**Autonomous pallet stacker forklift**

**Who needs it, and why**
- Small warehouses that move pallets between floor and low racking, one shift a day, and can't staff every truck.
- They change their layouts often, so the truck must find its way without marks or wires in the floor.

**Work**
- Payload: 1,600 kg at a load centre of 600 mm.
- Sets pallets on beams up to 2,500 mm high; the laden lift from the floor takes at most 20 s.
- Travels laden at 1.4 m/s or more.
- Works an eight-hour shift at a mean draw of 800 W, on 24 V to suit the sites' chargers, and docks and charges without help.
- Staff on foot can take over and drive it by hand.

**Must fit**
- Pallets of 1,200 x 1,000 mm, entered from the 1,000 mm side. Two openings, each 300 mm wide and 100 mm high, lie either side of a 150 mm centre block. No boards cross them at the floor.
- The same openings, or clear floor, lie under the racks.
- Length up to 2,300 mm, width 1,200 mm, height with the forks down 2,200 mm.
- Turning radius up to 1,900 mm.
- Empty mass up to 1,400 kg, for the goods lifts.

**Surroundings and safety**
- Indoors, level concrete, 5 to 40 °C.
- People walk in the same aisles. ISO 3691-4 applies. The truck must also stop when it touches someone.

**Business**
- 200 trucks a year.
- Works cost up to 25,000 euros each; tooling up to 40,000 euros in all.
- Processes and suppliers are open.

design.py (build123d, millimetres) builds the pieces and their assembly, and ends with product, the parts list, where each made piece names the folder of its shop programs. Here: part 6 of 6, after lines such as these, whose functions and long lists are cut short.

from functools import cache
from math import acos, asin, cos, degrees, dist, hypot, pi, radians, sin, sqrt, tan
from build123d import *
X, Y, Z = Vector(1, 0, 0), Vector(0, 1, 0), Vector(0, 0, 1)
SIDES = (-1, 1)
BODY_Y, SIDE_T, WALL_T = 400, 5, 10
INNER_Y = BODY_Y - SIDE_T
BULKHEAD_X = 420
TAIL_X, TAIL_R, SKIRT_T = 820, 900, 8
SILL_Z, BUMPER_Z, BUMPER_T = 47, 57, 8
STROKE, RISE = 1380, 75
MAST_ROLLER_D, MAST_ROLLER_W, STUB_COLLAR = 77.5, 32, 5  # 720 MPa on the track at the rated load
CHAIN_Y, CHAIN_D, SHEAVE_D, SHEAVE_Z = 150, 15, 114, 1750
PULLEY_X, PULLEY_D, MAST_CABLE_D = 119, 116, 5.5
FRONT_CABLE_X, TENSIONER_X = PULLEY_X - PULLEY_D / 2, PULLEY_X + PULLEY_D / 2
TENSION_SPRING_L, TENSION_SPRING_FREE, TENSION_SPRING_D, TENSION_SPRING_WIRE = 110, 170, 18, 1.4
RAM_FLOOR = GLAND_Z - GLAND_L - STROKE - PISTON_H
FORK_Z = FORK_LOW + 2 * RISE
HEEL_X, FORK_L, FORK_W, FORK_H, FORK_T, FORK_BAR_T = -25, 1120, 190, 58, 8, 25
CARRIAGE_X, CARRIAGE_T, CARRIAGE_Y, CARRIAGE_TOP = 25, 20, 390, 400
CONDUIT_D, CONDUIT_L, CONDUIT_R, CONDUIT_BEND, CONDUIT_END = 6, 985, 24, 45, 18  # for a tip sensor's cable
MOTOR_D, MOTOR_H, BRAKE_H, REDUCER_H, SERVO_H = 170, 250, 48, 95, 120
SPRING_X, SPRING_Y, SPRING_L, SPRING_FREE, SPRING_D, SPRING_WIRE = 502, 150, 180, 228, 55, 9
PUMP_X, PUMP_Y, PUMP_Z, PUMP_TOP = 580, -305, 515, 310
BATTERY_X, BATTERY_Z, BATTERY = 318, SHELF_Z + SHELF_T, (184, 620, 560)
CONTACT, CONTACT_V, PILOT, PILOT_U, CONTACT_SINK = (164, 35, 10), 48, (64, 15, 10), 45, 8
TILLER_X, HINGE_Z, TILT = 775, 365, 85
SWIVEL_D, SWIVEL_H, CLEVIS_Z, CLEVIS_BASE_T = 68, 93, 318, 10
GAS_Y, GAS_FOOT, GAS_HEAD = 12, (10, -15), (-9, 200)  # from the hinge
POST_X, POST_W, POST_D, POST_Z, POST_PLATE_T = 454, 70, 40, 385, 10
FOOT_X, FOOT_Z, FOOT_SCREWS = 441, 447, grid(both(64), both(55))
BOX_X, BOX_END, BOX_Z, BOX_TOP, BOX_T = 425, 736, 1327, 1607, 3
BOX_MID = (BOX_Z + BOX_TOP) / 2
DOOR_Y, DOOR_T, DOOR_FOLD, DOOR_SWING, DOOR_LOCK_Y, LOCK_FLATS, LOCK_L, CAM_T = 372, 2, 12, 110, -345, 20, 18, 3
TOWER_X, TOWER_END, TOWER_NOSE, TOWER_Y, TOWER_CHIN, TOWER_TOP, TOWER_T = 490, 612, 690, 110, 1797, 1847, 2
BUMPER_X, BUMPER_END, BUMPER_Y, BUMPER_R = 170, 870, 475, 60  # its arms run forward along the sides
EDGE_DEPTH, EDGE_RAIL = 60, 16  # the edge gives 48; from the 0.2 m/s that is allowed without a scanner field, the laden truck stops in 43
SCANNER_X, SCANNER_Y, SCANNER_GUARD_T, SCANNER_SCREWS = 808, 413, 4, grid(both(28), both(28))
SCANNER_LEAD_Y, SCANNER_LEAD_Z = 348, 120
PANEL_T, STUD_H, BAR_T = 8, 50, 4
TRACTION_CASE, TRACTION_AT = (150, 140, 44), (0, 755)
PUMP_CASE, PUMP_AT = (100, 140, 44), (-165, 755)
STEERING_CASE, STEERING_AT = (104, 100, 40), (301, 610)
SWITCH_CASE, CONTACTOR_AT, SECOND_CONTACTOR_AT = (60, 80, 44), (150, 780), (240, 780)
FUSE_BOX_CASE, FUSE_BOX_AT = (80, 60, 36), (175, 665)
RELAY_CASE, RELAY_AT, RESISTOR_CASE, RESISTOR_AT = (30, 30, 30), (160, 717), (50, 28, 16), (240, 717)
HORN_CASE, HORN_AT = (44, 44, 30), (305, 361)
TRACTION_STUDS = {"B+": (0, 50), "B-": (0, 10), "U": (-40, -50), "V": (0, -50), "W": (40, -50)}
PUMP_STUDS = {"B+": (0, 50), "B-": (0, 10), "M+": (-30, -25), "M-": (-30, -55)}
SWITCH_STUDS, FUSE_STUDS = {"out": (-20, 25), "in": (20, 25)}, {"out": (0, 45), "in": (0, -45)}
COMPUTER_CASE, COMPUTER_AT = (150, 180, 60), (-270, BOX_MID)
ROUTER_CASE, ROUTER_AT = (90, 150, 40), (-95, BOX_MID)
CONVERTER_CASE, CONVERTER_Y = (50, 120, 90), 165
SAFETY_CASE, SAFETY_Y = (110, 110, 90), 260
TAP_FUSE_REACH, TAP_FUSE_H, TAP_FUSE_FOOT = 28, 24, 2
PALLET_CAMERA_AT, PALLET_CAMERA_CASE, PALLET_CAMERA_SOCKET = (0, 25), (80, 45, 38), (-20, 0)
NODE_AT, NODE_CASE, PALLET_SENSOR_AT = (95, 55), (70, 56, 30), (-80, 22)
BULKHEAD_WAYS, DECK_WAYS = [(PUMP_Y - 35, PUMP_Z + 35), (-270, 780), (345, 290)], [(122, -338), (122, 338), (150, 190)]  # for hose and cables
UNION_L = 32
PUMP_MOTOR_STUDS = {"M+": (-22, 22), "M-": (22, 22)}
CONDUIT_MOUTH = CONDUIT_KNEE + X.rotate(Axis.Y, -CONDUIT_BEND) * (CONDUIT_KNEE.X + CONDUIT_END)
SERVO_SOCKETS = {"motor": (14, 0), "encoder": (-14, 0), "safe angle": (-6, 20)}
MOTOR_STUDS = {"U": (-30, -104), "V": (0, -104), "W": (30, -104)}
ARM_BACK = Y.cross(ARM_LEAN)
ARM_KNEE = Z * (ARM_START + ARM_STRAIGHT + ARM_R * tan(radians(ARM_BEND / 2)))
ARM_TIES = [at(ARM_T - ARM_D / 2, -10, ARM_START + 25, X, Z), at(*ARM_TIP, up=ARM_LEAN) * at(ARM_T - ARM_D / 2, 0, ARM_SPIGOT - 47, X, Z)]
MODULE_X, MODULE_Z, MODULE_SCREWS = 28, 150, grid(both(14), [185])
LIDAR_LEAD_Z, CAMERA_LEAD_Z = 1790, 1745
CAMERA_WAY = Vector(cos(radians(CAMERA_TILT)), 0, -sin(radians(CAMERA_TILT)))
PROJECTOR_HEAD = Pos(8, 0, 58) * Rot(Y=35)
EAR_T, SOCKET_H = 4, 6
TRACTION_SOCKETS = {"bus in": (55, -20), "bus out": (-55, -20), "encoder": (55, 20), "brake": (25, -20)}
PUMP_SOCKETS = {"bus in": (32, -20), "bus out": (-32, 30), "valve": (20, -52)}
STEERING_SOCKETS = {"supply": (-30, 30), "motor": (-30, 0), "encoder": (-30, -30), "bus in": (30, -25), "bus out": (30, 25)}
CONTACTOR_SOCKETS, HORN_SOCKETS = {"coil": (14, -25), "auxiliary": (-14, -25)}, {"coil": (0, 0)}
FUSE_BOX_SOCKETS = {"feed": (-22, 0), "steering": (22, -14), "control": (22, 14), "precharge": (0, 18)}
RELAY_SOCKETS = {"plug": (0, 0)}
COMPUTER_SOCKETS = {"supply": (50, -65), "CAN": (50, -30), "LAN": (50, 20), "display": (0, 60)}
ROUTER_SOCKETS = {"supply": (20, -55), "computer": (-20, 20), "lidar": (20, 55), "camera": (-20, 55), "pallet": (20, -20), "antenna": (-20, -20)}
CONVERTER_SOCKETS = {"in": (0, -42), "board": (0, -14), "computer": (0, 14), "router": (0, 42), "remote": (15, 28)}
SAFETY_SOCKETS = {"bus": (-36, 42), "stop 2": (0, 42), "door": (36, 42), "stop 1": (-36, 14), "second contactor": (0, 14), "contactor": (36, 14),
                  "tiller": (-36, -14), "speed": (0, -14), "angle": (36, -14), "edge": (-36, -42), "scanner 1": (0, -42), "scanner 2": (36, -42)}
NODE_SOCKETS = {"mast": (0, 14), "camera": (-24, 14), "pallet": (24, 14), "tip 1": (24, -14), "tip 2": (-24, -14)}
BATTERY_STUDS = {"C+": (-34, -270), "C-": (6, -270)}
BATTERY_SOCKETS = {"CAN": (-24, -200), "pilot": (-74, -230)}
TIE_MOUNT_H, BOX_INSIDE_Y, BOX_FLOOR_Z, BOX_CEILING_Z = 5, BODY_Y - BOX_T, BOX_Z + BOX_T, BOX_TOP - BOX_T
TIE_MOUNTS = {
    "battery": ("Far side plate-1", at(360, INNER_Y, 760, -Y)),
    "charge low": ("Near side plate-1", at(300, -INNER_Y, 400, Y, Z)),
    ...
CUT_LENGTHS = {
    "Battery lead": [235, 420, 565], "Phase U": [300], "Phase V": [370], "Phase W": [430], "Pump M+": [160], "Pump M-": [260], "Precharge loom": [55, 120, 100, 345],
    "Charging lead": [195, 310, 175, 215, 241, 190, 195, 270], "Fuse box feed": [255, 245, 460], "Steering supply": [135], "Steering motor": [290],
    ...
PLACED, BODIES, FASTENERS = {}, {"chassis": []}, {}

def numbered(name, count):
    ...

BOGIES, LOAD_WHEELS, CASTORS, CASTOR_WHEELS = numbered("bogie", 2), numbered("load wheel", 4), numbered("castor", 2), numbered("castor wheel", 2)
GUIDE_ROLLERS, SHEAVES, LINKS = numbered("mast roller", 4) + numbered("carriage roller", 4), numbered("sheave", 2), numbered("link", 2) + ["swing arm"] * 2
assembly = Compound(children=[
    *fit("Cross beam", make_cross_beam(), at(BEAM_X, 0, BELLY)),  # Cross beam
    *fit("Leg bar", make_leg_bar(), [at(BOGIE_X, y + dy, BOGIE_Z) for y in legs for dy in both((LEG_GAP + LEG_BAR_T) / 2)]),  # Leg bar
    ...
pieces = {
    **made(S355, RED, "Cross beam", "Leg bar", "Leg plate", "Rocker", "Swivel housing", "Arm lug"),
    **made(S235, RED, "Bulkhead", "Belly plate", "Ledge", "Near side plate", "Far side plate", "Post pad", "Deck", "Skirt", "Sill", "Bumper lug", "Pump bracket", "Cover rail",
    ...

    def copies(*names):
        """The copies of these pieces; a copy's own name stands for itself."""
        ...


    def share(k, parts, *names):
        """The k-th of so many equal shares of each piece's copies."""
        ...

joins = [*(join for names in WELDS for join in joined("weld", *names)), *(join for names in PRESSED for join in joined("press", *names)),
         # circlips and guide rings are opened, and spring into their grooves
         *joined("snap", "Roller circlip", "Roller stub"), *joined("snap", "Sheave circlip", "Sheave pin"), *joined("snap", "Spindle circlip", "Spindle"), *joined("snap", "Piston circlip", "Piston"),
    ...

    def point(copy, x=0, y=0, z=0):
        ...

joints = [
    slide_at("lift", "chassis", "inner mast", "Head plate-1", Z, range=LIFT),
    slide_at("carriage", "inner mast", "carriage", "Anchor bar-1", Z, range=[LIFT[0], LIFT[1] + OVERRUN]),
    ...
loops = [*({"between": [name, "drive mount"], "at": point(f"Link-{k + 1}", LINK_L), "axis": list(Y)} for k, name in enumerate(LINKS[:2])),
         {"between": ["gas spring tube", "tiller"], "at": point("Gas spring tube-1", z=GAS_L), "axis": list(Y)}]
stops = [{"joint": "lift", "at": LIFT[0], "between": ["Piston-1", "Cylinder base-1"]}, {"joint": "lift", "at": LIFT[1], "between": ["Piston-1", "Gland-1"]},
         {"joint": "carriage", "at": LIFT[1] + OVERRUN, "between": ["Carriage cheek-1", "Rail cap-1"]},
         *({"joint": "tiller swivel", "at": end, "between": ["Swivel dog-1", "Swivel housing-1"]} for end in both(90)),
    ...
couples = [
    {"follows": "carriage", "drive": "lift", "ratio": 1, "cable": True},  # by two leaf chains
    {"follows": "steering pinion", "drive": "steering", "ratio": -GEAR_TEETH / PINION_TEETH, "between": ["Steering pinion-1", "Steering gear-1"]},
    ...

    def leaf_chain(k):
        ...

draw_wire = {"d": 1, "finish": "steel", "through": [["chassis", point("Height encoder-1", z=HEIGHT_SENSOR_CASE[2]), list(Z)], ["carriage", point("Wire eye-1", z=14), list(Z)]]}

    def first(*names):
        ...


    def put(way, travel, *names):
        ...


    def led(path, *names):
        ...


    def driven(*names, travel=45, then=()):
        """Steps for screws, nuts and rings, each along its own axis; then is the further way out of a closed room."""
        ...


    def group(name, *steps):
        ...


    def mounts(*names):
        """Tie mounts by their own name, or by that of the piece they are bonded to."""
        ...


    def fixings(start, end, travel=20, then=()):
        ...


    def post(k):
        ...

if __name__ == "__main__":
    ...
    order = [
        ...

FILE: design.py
        group("swivel", first("Swivel housing"), put(-Z, 40, "Friction ring"), *driven("Swivel bearing inner", "Swivel bearing outer"), put(Z, 160, "@clevis"), *driven("Spindle circlip", travel=50)),
        put(Z, 60, "@swivel"), *driven("Swivel screw", then=[-X * 25, -Z * 150]), *driven("Tiller angle encoder", then=[-X * 25, -Z * 150]), *driven("Angle encoder screw", travel=200),

        # side covers, bumper and scanners
        put(-Y, 20, "Side cover-1"), put(Y, 20, "Side cover-2"), *driven("Side cover washer", travel=20), *driven("Side cover screw", travel=20),
        group("bumper", first("Bumper plate"), put(-Z, 30, "Safety edge"), *driven("Edge screw"), put(Z, 20, "Scanner guard"),
              *(put(Vector(1, side, 0).normalized(), 120, *share(k, 2, "Safety scanner", "Scanner window", "Scanner display")) for k, side in enumerate(SIDES)), *driven("Scanner screw")),
        put(X, 800, "@bumper"), *driven("Bumper screw"),

        # control box and posts
        post(0), post(1),
        group("lidar", first("Lidar plate"), put(Z, 20, "Navigation lidar", "Lidar window"), *driven("Lidar screw")),
        group("camera", first("Camera bracket"), put(CAMERA_WAY, 80, "Depth camera"), *driven("Camera screw")),
        group("rail", first("DIN rail"), put(-Y, 100, "Converter"), put(Y, 160, "Safety controller")),
        group("door", first("Box door"), *driven(*share(1, 2, "Hinge nut"), *mounts("Box door")), put(X, 50, "Display", "Screen"), put(X, 50, "Stop button-3", "Stop mushroom-3"),
              put(X, 50, "Key switch", "Reset button"), put(X, 50, "Door lock", "Lock insert"), *driven("Display screw", *copies("Panel nut")[5:]), put(-X, 30, "Lock cam"), *driven("Cam screw"),
              put(X, 20, "Box leaf", "Door leaf"), *driven(*share(1, 2, "Hinge screw"))),
        group("box roof", first("Box roof"), *driven(*share(0, 2, "Clinch nut"))), group("tower roof", first("Tower roof"), *driven(*share(1, 2, "Clinch nut"))),
        group("control box", first("Box wall"), *driven(*share(0, 2, "Hinge nut"), then=[Z * 280]), put(-X, 20, "Clinch stud", "Standoff"),
              put(-Z, 20, "Box floor"), put(Z, 20, "@box roof"), put(Z, 20, "Tower side"), put(X, 100, "Tower back"), put(Z, 250, "@tower roof"),
              *driven(*mounts("Box wall", "Box floor", "Box roof"), "Roof grommet", "Post grommet-3", "Post grommet-4", travel=60, then=[X * 320]),
              put(X, 350, "Navigation computer", "Router"), put(X, 350, "@rail"), *driven("Unit nut"),
              put(X, 350, "IO board-2"), *driven(*share(1, 2, "Board screw")),
              *driven("Stop button-1", "Stop mushroom-1", "Stop button-2", "Stop mushroom-2", "Signal lamp", "Lamp dome", "Antenna"), *driven(*copies("Panel nut")[:5]),
              put(Z, 30, "Line projector", "Projector lens"), *driven("Projector screw", "Levelling spacer", "Tower grommet", travel=25), put(Z, 30, "@lidar"), put(Z, 120, "@camera"), *driven("Levelling screw", "Bracket screw")),
        # each post comes with its loom in it, whose plugs pass the grommets of chassis and box
        *driven("Post grommet-1", "Post grommet-2", travel=19, then=[Z * 500]), put(-Y, 30, "@post 1"), *driven(*copies("Post screw")[::2]), put(Y, 30, "@control box"),
        led([Y * 20, X * 120, Y * 40, X * 200], *share(0, 2, "Box screw")), put(Y, 30, "@post 2"), *driven(*copies("Post screw")[1::2]), led([-Y * 20, X * 120, -Y * 40, X * 200], *share(1, 2, "Box screw")),

        # covers, once the cables are laid
        put(X, 60, "Mast guard"), *fixings(10, None, 80, [Z * 600]), *driven("Guard screw", travel=80, then=[Z * 600]),
        {**led([Y * 20, X * 60], "@door"), "turn": {"at": [BOX_END, 3 - DOOR_Y, BOX_MID], "axis": list(Z), "angle": -0.5}}, *driven(*share(0, 2, "Hinge screw")),
        led([Z * 60, X * 600], "Lid"), led([X * 2, Z * 140, X * 300], "Hood"), *fixings(2, 10), *driven("Cover screw", travel=20),
        led([-Y * 15, Z * 100, X * 100], "Gas spring rod", "Gas spring tube"), put(Z, 100, "Spring clip-1"), put(Z, 260, "@tiller arm"), put(X, 90, "Tiller cowl"), *driven("Tiller pivot screw", "Cowl screw"),
        put(-Y, 70, "Spring pin"), put(X, 30, "Spring clip-2"), *driven("Arm plug", travel=10, then=[Y * 100]),
        # the switch module is plugged while it lies in one half of the head
        put(ARM_BACK, 45, "Tiller neck-1"), put(-ARM_BACK, 45, "Tiller neck-2"), put(ARM_BACK, 45, "Tiller head-1"), put(-ARM_BACK, 45, "Tiller switches", "Belly switch", "Thumbwheel"),
        put(-ARM_BACK, 45, "Tiller head-2"), *driven("Neck screw", "Head screw", travel=35), *driven("Switch screw"),

        # the apron is the last piece on, and the first off for the drive wheel's nuts
        led([X * 3, Z * 3, X * 220], "Apron"), *fixings(0, 2), *driven("Apron screw"),
    ]

    # ------------------------------------------------------------ wiring

    def end(copy, by, where, out=Z, **more):
        """A socket, stud or lead of a bought unit, in the unit's own coordinates."""
        return {"on": copy, "by": by, "at": point(copy, *where), "out": list(Vector(point(copy, *Vector(out).normalized())) - Vector(point(copy))), **more}

    UNITS = {"Traction controller": (TRACTION_CASE, TRACTION_SOCKETS), "Pump controller": (PUMP_CASE, PUMP_SOCKETS), "Steering controller": (STEERING_CASE, STEERING_SOCKETS),
             "Main contactor": (SWITCH_CASE, CONTACTOR_SOCKETS), "Fuse box": (FUSE_BOX_CASE, FUSE_BOX_SOCKETS), "Horn": (HORN_CASE, HORN_SOCKETS), "Router": (ROUTER_CASE, ROUTER_SOCKETS),
             "Navigation computer": (COMPUTER_CASE, COMPUTER_SOCKETS), "Converter": (CONVERTER_CASE, CONVERTER_SOCKETS), "Safety controller": (SAFETY_CASE, SAFETY_SOCKETS),
             "Carriage node": (NODE_CASE, NODE_SOCKETS), "Precharge relay": (RELAY_CASE, RELAY_SOCKETS)}
    # Micro-Fit 2x2 is kept for the bus; every other circuit has a housing that fits no socket of another circuit within its reach
    HOUSINGS = {"Safety controller": {"stop 1": "Micro-Fit 1x5", "stop 2": "Micro-Fit 2x3", "door": "Micro-Fit 2x5", "scanner 1": "Micro-Fit 2x6", "scanner 2": "Micro-Fit 2x7", "edge": "Micro-Fit 2x1",
                                      "contactor": "Mini-Fit 2x2", "second contactor": "Mini-Fit 2x3", "speed": "Nano-Fit 2x2", "angle": "Nano-Fit 1x4", "tiller": "Nano-Fit 2x5"},
                "Traction controller": {"encoder": "Nano-Fit 2x2", "brake": "Micro-Fit 2x1"}, "Pump controller": {"valve": "Micro-Fit 1x3"}, "Converter": {"remote": "Micro-Fit 1x3"},
                "Steering controller": {"encoder": "Nano-Fit 1x4"}, "Main contactor": {"coil": "Mini-Fit 2x2", "auxiliary": "Micro-Fit 1x4"}}
    THREADED = {"fitted_in_place": True}

    def socket(unit, name, by=None, k=1, **more):
        case, sockets = UNITS[unit]
        by = by or ("Micro-Fit 2x2" if "bus" in name else HOUSINGS[unit][name])
        return end(f"{unit}-{k}", by, (*sockets[name], case[2] + SOCKET_H), keyed="labelled", **more)

    def lug(copy, stud, height, out, size=8):
        """A ring terminal under the bolt that stands there."""
        bolt = min(copies("Terminal bolt", "Motor terminal bolt", "Contact bolt", "Pilot screw"), key=lambda bolt: dist(point(bolt), point(copy, *stud, height)))
        return end(copy, f"ring M{size}", (*stud, height), out, on=bolt, row=list(PLACED[bolt][0].z_axis.direction))

    def header(k, reference, **more):
        return {"board": f"IO board-{k}", "ref": reference, "keyed": "labelled", **more}

    def tie(name, bundle):
        k = list(TIE_MOUNTS).index(name) + 1
        return {"tie": f"Tie mount-{k}", "at": point(f"Tie mount-{k}", z=TIE_MOUNT_H + bundle / 2), "along": list(TIE_MOUNTS[name][1].x_axis.direction)}

    # Where bumper, chassis and posts part, a plug pair is tied to a mount: its housing, its height, and the harnesses below and above it
    PAIRS = {"deck near": ("M12 12", 16, "Near scanner lead", "Near post loom"), "deck edge": ("M8 3", 12, "Edge lead", "Near post loom"),
             "deck far": ("M12 12", 16, "Far scanner lead", "Far post loom"), "deck tiller": ("Micro-Fit 2x5", 12, "Tiller loom", "Far post loom"),
             "lip power": ("Mega-Fit 2x1", 14, "Body loom", "Far post loom"), "lip signal": ("Micro-Fit 2x10", 14, "Body loom", "Far post loom")}

    def halves_of(upper, *names):
        """The upper or the lower halves of these plug pairs, as ends."""
        ends = {}
        for name in names:
            (by, height, *looms), place = PAIRS[name], TIE_MOUNTS[name][1]
            mount = tie(name, height)
            ends[name] = {"on": mount["tie"], "by": by, "at": mount["at"], "out": list(place.x_axis.direction * (-1 if upper else 1)), "row": list(place.y_axis.direction),
                          "mates": f"{looms[not upper]}.{name}"}
        return ends

    def prewired(k, loom):
        """A loom that is drawn into its post on the bench, while the tube's ends are open; it is tied and plugged once the box is up."""
        later = lambda entries: {key: {**entry, "after": loom["after"]} for key, entry in entries.items()}
        return {**loom, "after": f"Post flange-{k}", "ends": later(loom["ends"]), "holds": later(loom["holds"])}

    def harness(name, ends, runs, holds={}, cover=None, after="Box screw-8", **conductors):
        """A run lists ends, holds and the points between them; each stretch takes its free length from the cutting list."""
        lengths, laid = iter(CUT_LENGTHS.get(name, ())), []
        for run in runs:
            via = [entry for stop in run[:-1] for entry in ((stop, next(lengths, 0)) if isinstance(stop, str) else (list(stop),))] + [run[-1]]
            laid.append({"via": via, "cover": cover} if cover else via)
        holds = {key: hold if isinstance(hold, dict) else tie(key, hold) for key, hold in holds.items()}
        return {"name": name, "after": after, "ends": ends, "holds": holds, "runs": laid, **conductors}

    def lead(name, a, b, way, **more):
        return harness(name, {"a": a, "b": b}, [["a", *way, "b"]], **more)

    COLOURS = ("red", "black", "yellow", "green", "white", "blue", "brown", "grey", "pink", "violet")
    SUPPLY, BUS, STOP_LOOPS = ("+24V", "GND"), ("+24V", "GND", "CANH", "CANL"), ("A", "A return", "B", "B return")
    CAN_M8_PINS = (1, 5, 3, 4)  # CiA 303-1, five-pin M8: supply, ground, CAN high, CAN low
    SWITCH_M8_PINS = (1, 3, 4, 2)  # IEC 60947-5-2, four-pin M8: supply, ground, first output, second output

    def wires(nets, size, amps, a="a", b="b", first=1):
        """Pin to pin from the first pin of a on; on a bus only the supply's pair is loaded."""
        return [[net, f"{a}.{first + k}", f"{b}.{k + 1}", f"{size} {COLOURS[k]}", 0.05 if "CAN" in net else amps] for k, net in enumerate(nets)]

    def cable(kind, d, nets=(), amps=0.1, a="a", b="b", first=1, b_pins=()):
        cores = [[net, str(first + k), str(b_pins[k] if b_pins else k + 1), COLOURS[k], amps if k < 2 else 0.05] for k, net in enumerate(nets)]
        return {"kind": kind, "d": d, "from": a, "to": b, **({"cores": cores} if cores else {"amps": amps})}

    def named(prefix, nets):
        return [f"{prefix} {net}" for net in nets]

    def up_the_post(side):
        inside = (BODY_Y + POST_PLATE_T + POST_D / 2) * side
        return [(POST_X, (INNER_Y - 12) * side, FOOT_Z - 35), (POST_X, (BODY_Y + 4) * side, FOOT_Z), (POST_X, inside, FOOT_Z + 70), (POST_X, inside, BOX_MID - 70), (POST_X, (BODY_Y + 4) * side, BOX_MID), (475, 378 * side, 1530)]

    def from_scanner(side):
        return [(748, SCANNER_LEAD_Y * side, SCANNER_LEAD_Z), (712, 334 * side, 135), (700, 338 * side, 195), (675, 338 * side, 230) if side > 0 else (700, -300, 240)]

    def scanner(k):
        return end(f"Safety scanner-{k}", "lead", (-50, 0, SCANNER_LEAD_Z - BUMPER_Z - BUMPER_T - SCANNER_GUARD_T), -X)

    def scanner_cable(k, a, b):
        return cable("10x0.14 cable", 5.4, [*SUPPLY, *named(f"SCANNER {k}", ["STOP A", "STOP B", "WARNING", *numbered("FIELD", 5)])], 0.25, a, b)

    def body_cables(bus):
        """What runs through the far post's power and signal pairs; the same cables lie below and above them."""
        return [cable("2x2.5 cable", 8.3, ("B+ FUSED", "B-"), 10, "lip power", "supply"),
                *(cable("4x0.14 screened robot cable", 4.4, [*SUPPLY, *named(name.upper(), "AB")], 0.05, "lip signal", name, pin) for name, pin in (("speed", 1), ("angle", 5))),
                *(cable("4x0.34 cable", 4.8, named(name, ("COIL+", "COIL-", "MIRROR", "MIRROR return")), 0.3, "lip signal", name, pin) for name, pin in (("K1", 9), ("K2", 13))),
                cable("4x0.5 cable, twisted pairs", 5.7, bus, 1.2, "lip signal", "board", 17)]

    def from_tip(k):
        conduit = f"Fork conduit-{k}"
        return [*(point(conduit, -CONDUIT_L * n / 4) for n in range(4, -1, -1)), point(conduit, *CONDUIT_MOUTH)]

    def sensor_cable(net, a, b):
        return cable("3x0.14 PUR cable", 3, ("SENSOR +24V", "SENSOR GND", net), 0.03, a, b)

    def gland(k, way):
        return {"by": f"Cable gland-{k}", "at": point(f"Cable gland-{k}", z=14), "along": list(way)}

    PHASE_WAYS = {"U": [(515, -115, 660), (540, -185, 660), (550, -185, 612)], "V": [(520, -70, 672), (560, -140, 685), (578, -205, 650), (580, -175, 610)],
                  "W": [(530, -25, 675), (575, -80, 695), (605, -150, 690), (610, -205, 650), (610, -175, 610)]}
    OVER_PULLEY = [point("Cable pulley-1", PULLEY_D / 2 * cos(a), -PULLEY_D / 2 * sin(a)) for a in (n * pi / 4 for n in range(5))]
    battery_socket = lambda name, by: end("Battery-1", by, (*BATTERY_SOCKETS[name], BATTERY[2] + 45), -Y)
    servo_socket = lambda name, by, **more: end("Steering stator-1", by, (*SERVO_SOCKETS[name], SERVO_H + 8), **more)
    node_socket = lambda name, by, way, **more: socket("Carriage node", name, by, exit=list(way), **more)
    tip_sensor = lambda k: end(f"Fork tip sensor-{k}", "M8 3", (20, 0, -10), X, **THREADED)
    line_lamp = lambda k: end(f"Line projector-{k}", "lead", (PROJECTOR_HEAD * Pos(Z=-22)).position, -PROJECTOR_HEAD.z_axis.direction)
    panel_device = lambda copy: end(copy, "screw", (0, 0, -38), -Z, pitch=3.5)
    ZONES, BELLY_LOOPS = [(*SUPPLY, f"DRIVE ZONE {channel}") for channel in "AB"], named("BELLY", STOP_LOOPS)
    UP_THE_SPINDLE = [(TILLER_X, 62, 135), (TILLER_X, 30, 105), (TILLER_X, 0, 145), (TILLER_X, 0, CLEVIS_Z - 5)]

    harnesses = [
        harness("Battery lead",
                {"plug": end("Battery-1", "SB175", (-34, 140, BATTERY[2] + 17), Y, row=list(X)), "plus": lug("Main fuse-1", FUSE_STUDS["in"], STUD_H, -Y),
                 "minus": lug("Minus busbar-1", (0, 0), BAR_T, X)},
                [["plug", (290, 310, 752), "battery"], ["battery", (425, 368, 748), (520, 362, 745), (575, 340, 700), (540, 315, 645), "plus"],
                 ["battery", (425, 368, 772), (520, 358, 778), (565, 260, 775), (555, 120, 768), "minus"]],
                {"battery": 20}, wires=[["B+", "plug.1", "plus.1", "35 mm2 red flex", 80], ["B-", "plug.2", "minus.1", "35 mm2 black flex", 80]]),
        *(lead(f"Phase {phase}", lug("Traction controller-1", TRACTION_STUDS[phase], STUD_H, (-0.6, -0.8, 0)), lug("Traction stator-1", MOTOR_STUDS[phase], MOTOR_H, -Y), way,
               wires=[[phase, "a.1", "b.1", "25 mm2 orange flex", 70]]) for phase, way in PHASE_WAYS.items()),
        # the pump draws 190 A for a tenth of the time; its leads are listed with the steady current that warms them as much
        *(lead(f"Pump {pole}", lug("Pump controller-1", PUMP_STUDS[pole], STUD_H, -X), lug("Pump motor-1", PUMP_MOTOR_STUDS[pole], PUMP_TOP, out), way,
               wires=[[pole, "a.1", "b.1", f"35 mm2 {colour} flex", 65]])
          for pole, colour, out, way in (("M+", "red", (-0.8, 0.6, 0), [(505, -245, 775), (522, -255, 820)]), ("M-", "black", Y, [(515, -240, 705), (575, -215, 760), (600, -225, 820)]))),
        harness("Charging lead",
                {"plus": lug("Charging block-1", (55, CONTACT_V), -1.6, -X), "minus": lug("Charging block-1", (55, -CONTACT_V), -1.6, -X),
                 "pilot 1": lug("Charging block-1", (-PILOT_U - 15, 0), 0, Y, 4), "pilot 2": lug("Charging block-1", (PILOT_U - 15, 0), 0, -X, 4),
                 "stud plus": lug("Battery-1", BATTERY_STUDS["C+"], BATTERY[2] + 10, -Y), "stud minus": lug("Battery-1", BATTERY_STUDS["C-"], BATTERY[2] + 10, -Y),
                 "pilot": battery_socket("pilot", "Micro-Fit 2x1")},
                [["plus", (320, -380, 295), "charge low"], ["minus", (310, -365, 200), (290, -360, 300), "charge low"], ["pilot 1", (278, -385, 290), "charge low"],
                 ["pilot 2", (335, -380, 240), (305, -375, 300), "charge low"], ["charge low", "charge high"], ["charge high", (286, -365, 730), "stud plus"],
                 ["charge high", (322, -365, 730), "stud minus"], ["charge high", (255, -365, 750), (244, -300, 775), "pilot"]],
                {"charge low": 20, "charge high": 20}, cover="ties", after="Charging block screw-1",
                wires=[["C+", "plus.1", "stud plus.1", "35 mm2 red flex", 80], ["C-", "minus.1", "stud minus.1", "35 mm2 black flex", 80],
                       *([f"PILOT {k}", f"pilot {k}.1", f"pilot.{k}", "AWG20 white", 0.1] for k in (1, 2))]),
        harness("Fuse box feed",
                {"plug": socket("Fuse box", "feed", "Powerpole 3"), "minus": lug("Minus busbar-1", (PUMP_AT[0], 0), BAR_T, X),
                 **{name: lug(f"Tap fuse-{k}", (TAP_FUSE_REACH, 0), TAP_FUSE_H, out) for k, name, out in ((1, "live", Y), (2, "switched", -Y))}},
                [["plug", (545, 165, 690), (550, 200, 790), "live"], ["plug", (545, 155, 690), (548, 178, 790), "switched"], ["plug", (560, 130, 700), (590, 60, 790), (540, -60, 785), "minus"]],
                cover="sleeve", wires=[["B+ FUSED", "live.1", "plug.1", "6 mm2 red", 10], ["B+ SWITCHED", "switched.1", "plug.2", "6 mm2 orange", 17], ["B-", "minus.1", "plug.3", "6 mm2 black", 27]]),
        # before the contactors close, IO board-1 bridges them with the resistor until the controllers report their links within 0.5 V of the battery: 2.6 A at first, for about 1.2 s
        harness("Precharge loom",
                {"fuse": socket("Fuse box", "precharge", "Mini-Fit 1x3"), "relay": socket("Precharge relay", "plug", "Mini-Fit 2x3"), "board": header(1, "J6"),
                 "resistor": end("Precharge resistor-1", "lead", (0, 0, RESISTOR_CASE[2]))},
                [["relay", "fan"], ["fan", (535, 220, 700), (520, 190, 683), "fuse"], ["fan", (500, 236, 717), "resistor"], ["fan", (540, 245, 690), (555, 280, 590), (520, 325, 510), "board"]],
                {"fan": {"at": [515, 195, 717], "along": list(Y)}}, cover="sleeve",
                wires=[["B+ FUSED", "fuse.1", "relay.1", "AWG18 red", 2.6], ["PRECHARGE", "relay.2", "resistor.1", "AWG18 yellow", 2.6],
                       ["B+ SWITCHED", "resistor.2", "fuse.2", "AWG18 orange", 2.6], *wires(("+24V", "OUT1"), "AWG22", 0.07, "relay", "board", 5)]),
        lead("Steering supply", socket("Fuse box", "steering", "XT90"), socket("Steering controller", "supply", "XT90"), [(540, 234, 648)], wires=wires(("B+ SWITCHED", "B-"), "6 mm2", 17)),
        lead("Steering motor", socket("Steering controller", "motor", "MR60"), servo_socket("motor", "M17", amps=20), [(560, 265, 620), (598, 220, 685), (596, 160, 680)],
             cover="braid", wires=wires(named("STEER", "UVW"), "2.5 mm2", 15)),
        lead("Steering encoder", socket("Steering controller", "encoder"), servo_socket("encoder", "M8 4", keyed="labelled"), [(545, 262, 582), (566, 222, 635), (566, 175, 655)],
             cables=[cable("4x0.25 screened robot cable", 5.3, ("+5V", "GND", "DATA+", "DATA-"))]),
        # brake and lowering valve are fed through an auxiliary contact of each main contactor, so that a stop cuts them whatever the controllers do
        harness("Brake and valve loom",
                {"brake out": socket("Traction controller", "brake"), "brake": end("Traction brake-1", "lead", (0, 63.5, 32), Y),
                 "valve out": socket("Pump controller", "valve"), "valve": end("Pump block-1", "Deutsch 2", (85, 15, 56)),
                 **{f"K{k}": socket("Main contactor", "auxiliary", k=k) for k in (1, 2)}},
                [["K2", (525, 200, 765), (515, 115, 775), (465, 102, 765), "contactors"], ["K1", (512, 118, 760), (465, 104, 760), "contactors"], ["brake out", (515, 60, 745), (470, 98, 762), "contactors"],
                 ["contactors", (465, 105, 665), (540, 120, 645), (578, 105, 634), "brake"], ["contactors", (448, 85, 660), (445, 0, 655), "pump"],
                 ["pump", (470, -205, 660), (520, -175, 685), "valve out"], ["pump", (480, -215, 645), (560, -232, 660), (640, -232, 680), (665, -275, 670), "valve"]],
                {"contactors": 8, "pump": 5}, cover="sleeve",
                wires=[wire for load, pin, amps in (("brake", 1, 1.3), ("valve", 3, 1)) for wire in (
                    [f"{load.upper()} OUT", f"{load} out.1", f"K1.{pin}", "AWG20 red", amps], [f"{load.upper()} LINK", f"K1.{pin + 1}", f"K2.{pin}", "AWG20 yellow", amps],
                    [f"{load.upper()}+", f"K2.{pin + 1}", f"{load}.1", "AWG20 white", amps], [f"{load.upper()}-", f"{load}.2", f"{load} out.2", "AWG20 black", amps])]),
        lead("Traction encoder lead", socket("Traction controller", "encoder"), end("Traction encoder-1", "lead", (0, 0, 28)), [(555, -15, 742)],
             cover="twisted", wires=wires((*SUPPLY, "TRACK A", "TRACK B"), "AWG24", 0.05)),
        lead("Horn lead", header(1, "J10"), socket("Horn", "coil", "Micro-Fit 2x1"), [(505, 320, 385)], wires=wires(("+24V", "OUT5"), "AWG22", 0.2)),
        *(lead(f"Bus to {name}", a, b, way, cover="twisted", wires=wires(BUS, "AWG22", 0.5)) for name, a, b, way in (
            ("steering", header(1, "J2"), socket("Steering controller", "bus in"), [(515, 290, 495), (535, 325, 555)]),
            ("traction", socket("Steering controller", "bus out"), socket("Traction controller", "bus in"), [(570, 335, 630), (615, 280, 720), (600, 130, 742), (540, 62, 737)]),
            ("pump", socket("Traction controller", "bus out"), socket("Pump controller", "bus in"), [(535, -94, 737)]),
            ("battery", socket("Pump controller", "bus out"), battery_socket("CAN", "Micro-Fit 2x2"), [(530, -232, 790), (490, -270, 783), (400, -270, 780), (310, -255, 777)]))),
        # a spiral guard keeps the hose from chafing on the edges of the battery shelf and its ledge
        lead("Pressure hose", end("Pump block-1", "fitting", (-85, -35, 35), -X), end("Hose adapter-1", "fitting", (0, 0, UNION_L)),
             [(BULKHEAD_X, *BULKHEAD_WAYS[0]), (350, -340, 510), (280, -338, 340), (274, -342, 165), (274, -280, 108)], cover="spiral", after="Pump bolt-1",
             cables=[{"kind": "wire-braid hydraulic hose 14x8, 215 bar", "d": 14, "from": "a", "to": "b"}]),
        harness("Tiller loom",
                {"J3": header(1, "J3", **THREADED), "J4": header(1, "J4"), "angle": end("Tiller angle encoder-1", "lead", (-19.8, -19.8, 20), (-1, -1, 0)),
                 **{name: end("Tiller switches-1", by, (0, y, MODULE_Z), -Z, **THREADED) for name, by, y in (("head", "Micro-Fit 2x2", -8), ("belly", "Nano-Fit 2x2", 8))},
                 **{f"zone {k}": end(f"Drive zone sensor-{k}", "lead", (-4, 0, -28), -Z) for k in (1, 2)}, "deck tiller": {**halves_of(False, "deck tiller")["deck tiller"], **THREADED}},
                [["J3", (520, 275, 440), (540, 285, 280), "deck"], ["J4", (505, 272, 415), (525, 280, 280), "deck"], ["deck", (690, 255, 240), (728, 200, 205), (745, 155, 160), "under deck"],
                 ["under deck", (742, 50, 166), "angle"], ["under deck", *UP_THE_SPINDLE, (TILLER_X - 4, -6, HINGE_Z), "arm 1"], ["deck tiller", "deck"],
                 *(["under deck", *UP_THE_SPINDLE, (TILLER_X + 12, 5 * side, CLEVIS_Z + 8), f"zone {k + 1}"] for k, side in enumerate(SIDES)),
                 ["arm 1", point("Tiller arm-1", 4, -12, GAS_HEAD[1]), point("Tiller arm-1", *ARM_KNEE), point("Tiller neck-1", -8, z=-35), "arm 2"], ["arm 2", "head"], ["arm 2", "belly"]],
                {"deck": 11, "under deck": 11,
                 **{f"arm {k + 1}": {"tie": "Tiller arm-1", "at": point("Tiller arm-1", *(place * Pos(Z=4)).position), "along": list(place.x_axis.direction), "after": "Spring pin-1"} for k, place in enumerate(ARM_TIES)}},
                cover="ties",
                cables=[*(cable("4x0.34 robot cable, twisted pairs", 4.8, BUS, 0.1, a, b) for a, b in (("J3", "head"), ("J4", "angle"))),
                        *(cable("3x0.14 robot cable", 3, nets, 0.02, "deck tiller", f"zone {k + 1}", 3 * k + 1) for k, nets in enumerate(ZONES)),
                        cable("4x0.14 robot cable", 3.9, BELLY_LOOPS, 0.02, "deck tiller", "belly", 7)]),
        harness("Belly loom",
                {"J5": header(1, "J5"), "J11": header(1, "J11"), "height": end("Height encoder-1", "M8 5", (35, -20, 30), X), "pressure": end("Pressure switch-1", "M8 4", (0, 0, 40))},
                [["J5", (510, 280, 385), (500, 335, 300), (425, 345, 292), "bay"], ["J11", (515, 310, 395), (510, 345, 305), (425, 350, 296), "bay"],
                 ["bay", (335, 375, 150), (320, 300, 70), "belly"], ["belly", (265, 150, 85), (210, 140, 108), (165, 110, 100), (145, 30, 100), "height"], ["belly", (285, 165, 95), "pressure"]],
                {"bay": 9, "belly": 9}, after="Pump bolt-1",
                cables=[cable("4x0.34 robot cable, twisted pairs", 4.8, BUS, 0.1, "J5", "height", b_pins=CAN_M8_PINS),
                        cable("4x0.34 robot cable", 4.8, ("VSENSOR", "GND", "IN1", "IN2"), 0.05, "J11", "pressure", b_pins=SWITCH_M8_PINS)]),
        lead("Mast cable", end("Wall coupler-1", "M12 8", (0, 0, 12), exit=list(Z)), node_socket("mast", "M12 8", -Y, **THREADED),
             ["tie low", "wall", "loop", (188, 60, 535), (TENSIONER_X, 5, 585), "tensioner", *OVER_PULLEY, "gland", (FRONT_CABLE_X, 0, FORK_Z + 105)],
             holds={"tie low": 6, "wall": 6, "loop": 6, "tensioner": gland(2, Z), "gland": gland(1, -Z)}, after="Pump bolt-1", cables=[cable("Cat6 robot cable", MAST_CABLE_D, amps=0.3)]),
        lead("Pallet camera patch", node_socket("camera", "M12 8", -Y), end("Pallet camera-1", "M12 8", (*PALLET_CAMERA_SOCKET, -CARRIAGE_T), -Z), [],
             after="Carriage unit screw-4", cables=[cable("Cat6", 5.5, amps=0.2)]),
        harness("Near fork loom",
                {"tip": tip_sensor(1), "tip in": node_socket("tip 1", "M8 3", (0, -0.9, 0.44)), "pallet": end("Pallet sensor-1", "M8 3", (0, 0, 16), exit=list(Z)), "pallet in": node_socket("pallet", "M8 3", -Y)},
                [["tip", *from_tip(1), (62, -165, FORK_Z + 60), "carriage"], ["pallet", "carriage"], ["carriage", (60, 30, FORK_Z + 100), "tip in"], ["carriage", (60, 20, FORK_Z + 82), "pallet in"]],
                {"carriage": 5}, after="Carriage unit screw-4", cables=[sensor_cable("TIP 1", "tip", "tip in"), sensor_cable("PALLET", "pallet", "pallet in")]),
        lead("Far fork lead", tip_sensor(2), node_socket("tip 2", "M8 3", (0, 0.9, -0.44)), [*from_tip(2), (85, 175, FORK_Z + 15)], after="Carriage unit screw-4", cables=[sensor_cable("TIP 2", "a", "b")]),
        *(harness(f"{name} scanner lead", {"scanner": scanner(k), **halves_of(False, mount)}, [["scanner", *from_scanner(side), mount]], cables=[scanner_cable(k, "scanner", mount)])
          for name, k, side, mount in (("Near", 1, -1, "deck near"), ("Far", 2, 1, "deck far"))),
        harness("Edge lead", {"edge": end("Safety edge-1", "M8 3", (BUMPER_END - EDGE_RAIL - TAIL_X, -320, -16), -X), **halves_of(False, "deck edge")},
                [["edge", (740, -320, 40), (708, -328, 90), (700, -332, 195), (695, -295, 232), (672, -215, 215), "deck edge"]], cables=[cable("2x0.25 cable", 4, named("EDGE", "AB"), 0.01, "edge", "deck edge")]),
        lead("Mast link", end("Wall coupler-1", "M12 8", (0, 0, -WALL_T - 2), -Z), end("Wall coupler-2", "M12 8", (0, 0, -WALL_T - 2), -Z, exit=list(-Z)),
             [(330, 190, 80), "belly rear", (395, 330, 100)], holds={"belly rear": 7}, after="Pump bolt-1", cables=[cable("Cat6", 5.5, amps=0.3)]),
        harness("Body loom",
                {"supply": socket("Fuse box", "control", "Mega-Fit 2x1"), **{f"K{k}": socket("Main contactor", "coil", k=k) for k in (1, 2)}, "board": header(1, "J1"),
                 "speed": end("Traction encoder-1", "M8 6", (0, 29, 18), Y), "angle": servo_socket("safe angle", "M8 8"), **halves_of(False, "lip power", "lip signal")},
                [["supply", (560, 200, 700), (630, 300, 690), "lip"], ["K1", (585, 160, 750), (635, 300, 720), "lip"], ["board", (540, 280, 520), (590, 330, 590), (600, 355, 570), "lip"],
                 ["K2", (575, 245, 750), (630, 315, 715), "lip"], ["speed", (600, 90, 690), (630, 200, 715), (635, 300, 690), "lip"], ["angle", (590, 215, 670), (630, 300, 670), "lip"],
                 ["lip", "lip power"], ["lip", "lip signal"]],
                {"lip": 16}, cover="ties", cables=body_cables(("+24V>VIN", *BUS[1:]))),
        prewired(1, harness("Near post loom",
                 {**halves_of(True, "deck near", "deck edge"), "scanner": socket("Safety controller", "scanner 1"), "edge": socket("Safety controller", "edge")},
                 [["deck near", "tank"], ["deck edge", "tank"],
                  ["tank", (452, -290, 220), (452, -370, 270), "near side", *up_the_post(-1), "near end", (610, -330, 1500), (650, -240, 1360), "floor near", "floor far"],
                  ["floor far", (630, 255, 1380), (580, 260, 1428), "scanner"], ["floor far", (625, 225, 1380), (580, 224, 1428), "edge"]],
                 dict.fromkeys(("tank", "near side", "near end", "floor near", "floor far"), 9),
                 cables=[scanner_cable(1, "deck near", "scanner"), cable("2x0.25 cable", 4, named("EDGE", "AB"), 0.01, "deck edge", "edge")])),
        prewired(2, harness("Far post loom",
                 {**halves_of(True, "deck far", "deck tiller", "lip power", "lip signal"), "mast": end("Wall coupler-2", "M12 8", (0, 0, 12), exit=[0, 0.8, 0.6]),
                  **{name: socket("Safety controller", name) for name in ("speed", "angle", "tiller")}, "scanner": socket("Safety controller", "scanner 2"),
                  "K1": socket("Safety controller", "contactor"), "K2": socket("Safety controller", "second contactor"),
                  "supply": socket("Converter", "in", "Mega-Fit 2x1"), "board": header(2, "J2"), "router": socket("Router", "pallet", "RJ45")},
                 [["deck far", (490, 362, 230), "far side"], ["deck tiller", (490, 335, 218), (465, 372, 265), "far side"], ["mast", (456, 378, 285), "far side"],
                  ["lip power", "lip low"], ["lip signal", "lip low"], ["lip low", (580, 355, 255), (520, 370, 240), (465, 380, 270), "far side"], ["far side", *up_the_post(1), "far end"],
                  ["far end", (610, 335, 1525), (585, 265, 1472), "K2"], ["far end", (615, 340, 1520), (590, 265, 1455), "speed"], ["far end", (612, 348, 1515), (585, 300, 1456), "angle"],
                  ["far end", (620, 350, 1510), (590, 300, 1440), "scanner"], ["far end", (605, 345, 1520), (580, 300, 1472), "K1"], ["far end", (618, 335, 1520), (595, 235, 1457), "tiller"],
                  ["far end", (625, 345, 1545), (620, 250, 1580), "roof far"], ["roof far", (620, 120, 1540), (600, 155, 1435), "supply"],
                  ["roof far", (590, 80, 1570), (520, 15, 1500), "board"], ["roof far", (610, 50, 1565), (570, -60, 1460), "router"]],
                 {"lip low": 16, "far side": 20, "far end": 20, "roof far": 14}, cover="ties",
                 cables=[scanner_cable(2, "deck far", "scanner"), *body_cables(BUS), cable("10x0.14 cable", 5.4, [*ZONES[0], *ZONES[1], *BELLY_LOOPS], 0.02, "deck tiller", "tiller"),
                         cable("Cat6", 5.5, amps=0.3, a="mast", b="router")])),
        harness("Box loom",
                {**{f"to {name}": socket("Converter", name, "Mini-Fit 2x1") for name in ("board", "computer", "router")}, **{name: header(2, name) for name in ("J1", "J3", "J4")},
                 "computer": socket("Navigation computer", "supply", "Mini-Fit 2x1"), "can": socket("Navigation computer", "CAN", "Micro-Fit 2x1"), "router": socket("Router", "supply", "Mini-Fit 2x1"),
                 **{name: socket("Safety controller", name) for name in ("bus", "stop 1", "stop 2")}, **{f"button {k}": panel_device(f"Stop button-{k}") for k in (1, 2)}},
                [*([name, (565 + 8 * k, CONVERTER_Y + 8, 1430 + 25 * k), (575, 175, 1360), "spine 1"] for k, name in enumerate(("to board", "to computer", "to router"))),
                 ["stop 1", (570, 215, 1450), (575, 190, 1360), "spine 1"], ["bus", (585, 212, 1480), (585, 192, 1360), "spine 1"], ["stop 2", (600, 245, 1480), (590, 200, 1355), "spine 1"],
                 ["button 2", (620, 310, 1350), (575, 220, 1342), "spine 1"], ["spine 1", "spine 2", "spine 3"],
                 *([name, (490 + 10 * k, 5, 1430 + 30 * k), (545, -5, 1355), "spine 2"] for k, name in enumerate(("J4", "J3", "J1"))), ["spine 2", (550, -50, 1370), (520, -75, 1410), "router"],
                 ["spine 3", (555, -212, 1370), "computer"], ["spine 3", (565, -215, 1400), "can"], ["spine 3", (600, -280, 1345), "button 1"]],
                {"spine 1": 11, "spine 2": 11, "spine 3": 8}, cover="braid",
                wires=[*wires(("+24V>VIN", "GND"), "AWG18", 4, "to board", "J1"), *wires(SUPPLY, "AWG18", 2.2, "to computer", "computer"), *wires(SUPPLY, "AWG18", 1.7, "to router", "router"),
                       *wires(BUS[2:], "AWG22", 0.05, "J3", "can", 3), *wires(BUS, "AWG22", 1.2, "J4", "bus"),
                       *(wire for k in (1, 2) for wire in wires(named(f"STOP {k}", STOP_LOOPS), "AWG22", 0.02, f"stop {k}", f"button {k}"))]),
        *(harness(f"{name} lamp loom", {"line out": header(2, f"J{k + 5}", **THREADED), "signal out": header(2, f"J{k + 8}", **THREADED), "line": line_lamp(k), "signal": panel_device(f"Signal lamp-{k}")},
                  [["line out", (520, 74 + 10 * side, 1520), (630, 80 * side, 1580), hold], ["signal out", (530, 74 + 20 * side, 1465), (635, 85 * side, 1570), hold],
                   [hold, (625, 300 * side, 1592), (609, 350 * side, 1585), (609, 362 * side, BOX_TOP), "line"], [hold, (660, 258 * side, 1565), (660, 275 * side, 1540), "signal"]],
                  {hold: 5}, cover="sleeve", wires=wires(("+24V", f"OUT{k}"), "AWG22", 0.5, "line out", "line") + wires(("+24V", f"OUT{k + 3}"), "AWG22", 0.1, "signal out", "signal"))
          for name, k, side, hold in (("Near", 1, -1, "roof left"), ("Far", 2, 1, "roof right"))),
        lead("Rear lamp lead", header(2, "J8", **THREADED), line_lamp(3), [(520, 74, 1480), (590, 30, 1575), "roof middle", (685, 5, 1585), (698, 0, BOX_TOP)],
             holds={"roof middle": 4}, cover="sleeve", wires=wires(("+24V", "OUT3"), "AWG22", 0.5)),
        # between the roof and the door's foot the loom hangs in a loop, which lets the door open fully
        harness("Door loom",
                {"plug": socket("Safety controller", "door"), "remote": socket("Converter", "remote"), "computer": socket("Navigation computer", "display", "USB-C"),
                 "stop": panel_device("Stop button-3"), "key": panel_device("Key switch-1"), "reset": panel_device("Reset button-1"), "display": end("Display-1", "USB-C", (-80, 0, -32), -Z, exit=list(-Z))},
                [["plug", (590, 270, 1520), (670, 170, 1545), (705, 185, 1588), "lintel 3"], ["remote", (600, 170, 1505), (680, 155, 1560), (708, 190, 1592), "lintel 3"],
                 ["computer", (600, -265, 1535), (700, -190, 1580), "lintel 1", "lintel 2", "lintel 3"],
                 ["lintel 3", (712, 315, 1570), (712, 345, 1480), (722, 330, 1385), "door 1"],
                 ["door 1", (727, 185, 1365), "door buttons"], ["door 1", "door 2", "door 3", (700, -72, 1390), "display"],
                 ["door buttons", (700, 165, 1465), (655, 230, 1468), (665, 285, 1467), "stop"], ["door buttons", (705, 160, 1480), (668, 182, 1505), "key"],
                 ["door buttons", (705, 162, 1450), (668, 185, 1435), "reset"]],
                {"lintel 1": 5, "lintel 2": 5, "lintel 3": 8, "door 1": 8, "door 2": 5, "door 3": 5, "door buttons": 6}, cover="braid", after="Hinge screw-1",
                wires=[*wires(named("STOP 3", STOP_LOOPS), "AWG22", 0.02, "plug", "stop"), *wires(named("KEY", STOP_LOOPS), "AWG22", 0.02, "plug", "key", 5),
                       *wires(named("RESET", "AB"), "AWG22", 0.02, "plug", "reset", 9), *wires(named("POWER", "AB"), "AWG22", 0.02, "key", "remote", 5)],
                cables=[cable("USB cable", 4, amps=1.6, a="computer", b="display")]),
        lead("Computer patch", socket("Router", "computer", "RJ45"), socket("Navigation computer", "LAN", "RJ45"), [(565, -167, 1487)], cables=[cable("Cat6", 5.5)]),
        lead("Lidar patch", socket("Router", "lidar", "RJ45", **THREADED), end("Navigation lidar-1", "M12 8", (-50, 0, 18), -X),
             [(540, -60, 1560), (545, 0, 1730), (TOWER_X + 20, 0, LIDAR_LEAD_Z - 5), (TOWER_X - 25, 0, LIDAR_LEAD_Z + 10), (TOWER_X - 60, 0, TOWER_TOP + 10)], cables=[cable("Cat6", 5.5, amps=0.2)]),
        lead("Camera patch", socket("Router", "camera", "RJ45", **THREADED), end("Depth camera-1", "M12 8", (-10, 0, -42), -Z),
             [(555, -90, 1555), (565, -40, 1690), (TOWER_END - 10, 0, CAMERA_LEAD_Z)], cables=[cable("Cat6", 5.5, amps=0.2)]),
        lead("Antenna lead", socket("Router", "antenna", "SMA"), end("Antenna-1", "SMA", (0, 0, -38), -Z, exit=list(Y)), [(535, -120, 1455), (560, -180, 1540)],
             cables=[cable("coax", 2.8, amps=0.01)]),
    ]

    def hoist(lift):
        """The mast moves, and its sheaves and rollers roll with it."""
        return {"lift": lift, "cable pulley": degrees(2 * lift / PULLEY_D),
                **dict.fromkeys(SHEAVES, degrees(2 * lift / SHEAVE_D)), **dict.fromkeys(GUIDE_ROLLERS, degrees(2 * lift / MAST_ROLLER_D))}

    product = {
        "name": "Autonomous pallet stacker forklift",
        "yearly": 200,
        "pieces": pieces,
        "bodies": BODIES,
        "joins": joins,
        "joints": joints,
        "stops": stops,
        "loops": loops,
        "couples": couples,
        "springs": [{"copy": copy, "from": [body, point(copy)], "to": ["chassis", point(copy, z=length)]}
                    for name, body, length in (("Drive spring", "drive mount", SPRING_L), ("Tensioner spring", "cable tensioner", TENSION_SPRING_L)) for copy in copies(name)],
        "rolls": {"along": [1, 0, 0], "driven_by": "traction",
                  "wheels": [["traction", "Drive wheel-1"], *map(list, zip(LOAD_WHEELS + CASTOR_WHEELS, copies("Load roller", "Castor wheel")))]},
        "drives": [
            {"joint": "traction", "by": ["Traction stator-1", "Traction rotor-1"], "rated": 100, "peak": 260, "speed": 800, "brake": True},
            {"joint": "steering", "by": ["Steering stator-1", "Steering rotor-1"], "rated": 190, "peak": 400, "speed": 90},
            # two 40 bores at 170 bar, 185 at the relief valve, fed with 11 L/min; it has no brake, but a check valve that holds the load
            {"joint": "lift", "by": ["Cylinder barrel-1", "Piston rod-1"], "rated": 42700, "peak": 46500, "speed": 73, "brake": True},
        ],
        "tools": [{"on": "Fork deck-1", "at": [HEEL_X - 600, 0, FORK_Z], "payload_kg": 1600}],
        "carries": [{"on": copies("Fork deck"), "newtons": 15700}],
        # Supply rails
        #   B+, 24 V: battery, its plug and the 200 A fuse; 80 A without end, 190 A for the 20 s of a lift
        #   B+ switched: behind two contactors in series, to the traction and pump controllers by busbar, and through a 30 A tap fuse and 25 A to the steering controller;
        #     precharged from the fuse box through 5 A, the relay and 10 ohm
        #   +24V control, 10 A: isolated converter on B+ behind a 30 A tap fuse and 15 A, which the key switches on, to the computer, the router and, through the boards' 5 A fuses, the bus
        #   3.3 V, 1 A: on each IO board; 48 V PoE: from the router; 5 V USB: from the computer
        # Loads and inputs, with their harness
        #   traction motor, brake and encoder: traction controller (Phase U, V, W; Brake and valve loom; Traction encoder lead)
        #   pump motor and lowering valve: pump controller (Pump M+, M-; Brake and valve loom)
        #   steering motor and encoder: steering controller (Steering motor; Steering encoder)
        #   tiller switches, tiller angle, fork height, oil pressure, horn and precharge relay: IO board-1 (Tiller loom; Belly loom; Horn lead; Precharge loom)
        #   line and signal lamps: IO board-2 (Near and Far lamp loom; Rear lamp lead)
        #   stop buttons, key, scanners, drive zone sensors and belly switch on two channels each, reset and safety edge: safety controller,
        #     which drops both contactors, and with them brake and lowering valve (Box, Door, Tiller and post looms; scanner and edge leads)
        #   second channels of wheel speed and steering angle, and fork height by the bus: safety controller, which picks the scanners' fields by them (Body loom; Far post loom)
        #   pallet camera, pallet sensor and fork tips: carriage node (Pallet camera patch; Near fork loom; Far fork lead)
        #   lidar, obstacle camera and carriage node: router (Lidar patch; Camera patch; Mast cable; Mast link; Far post loom)
        "cables": [leaf_chain(1), leaf_chain(2), draw_wire],
        "harnesses": harnesses,
        "order": order,
        "show": [
            {"move": hoist(-RISE), "seconds": 0.5},
            {"move": {"traction": -360}, "seconds": 1.2},
            {"move": hoist(STROKE - RISE), "seconds": 1.8},
            {"move": {**hoist(0), "traction": 0}, "seconds": 1.6},
            {"move": {"steering": 90, "tiller swivel": 90, "tiller": 55}, "seconds": 0.8},
            {"move": {"steering": 0, "tiller swivel": 0, "tiller": 0}, "seconds": 0.6},
        ],
        "spec": {"grams": 1220000, "size": [2075, 1070, 1972], "volts": 24, "watts": 800, "run_hours": 8,
                 "flows": [{"of": "oil", "bar": 185, "in": point("Hose adapter-1", z=UNION_L - 2), "out": point("Cylinder base-1", z=RAM_FLOOR - 2), "bore": 5}]},
    }
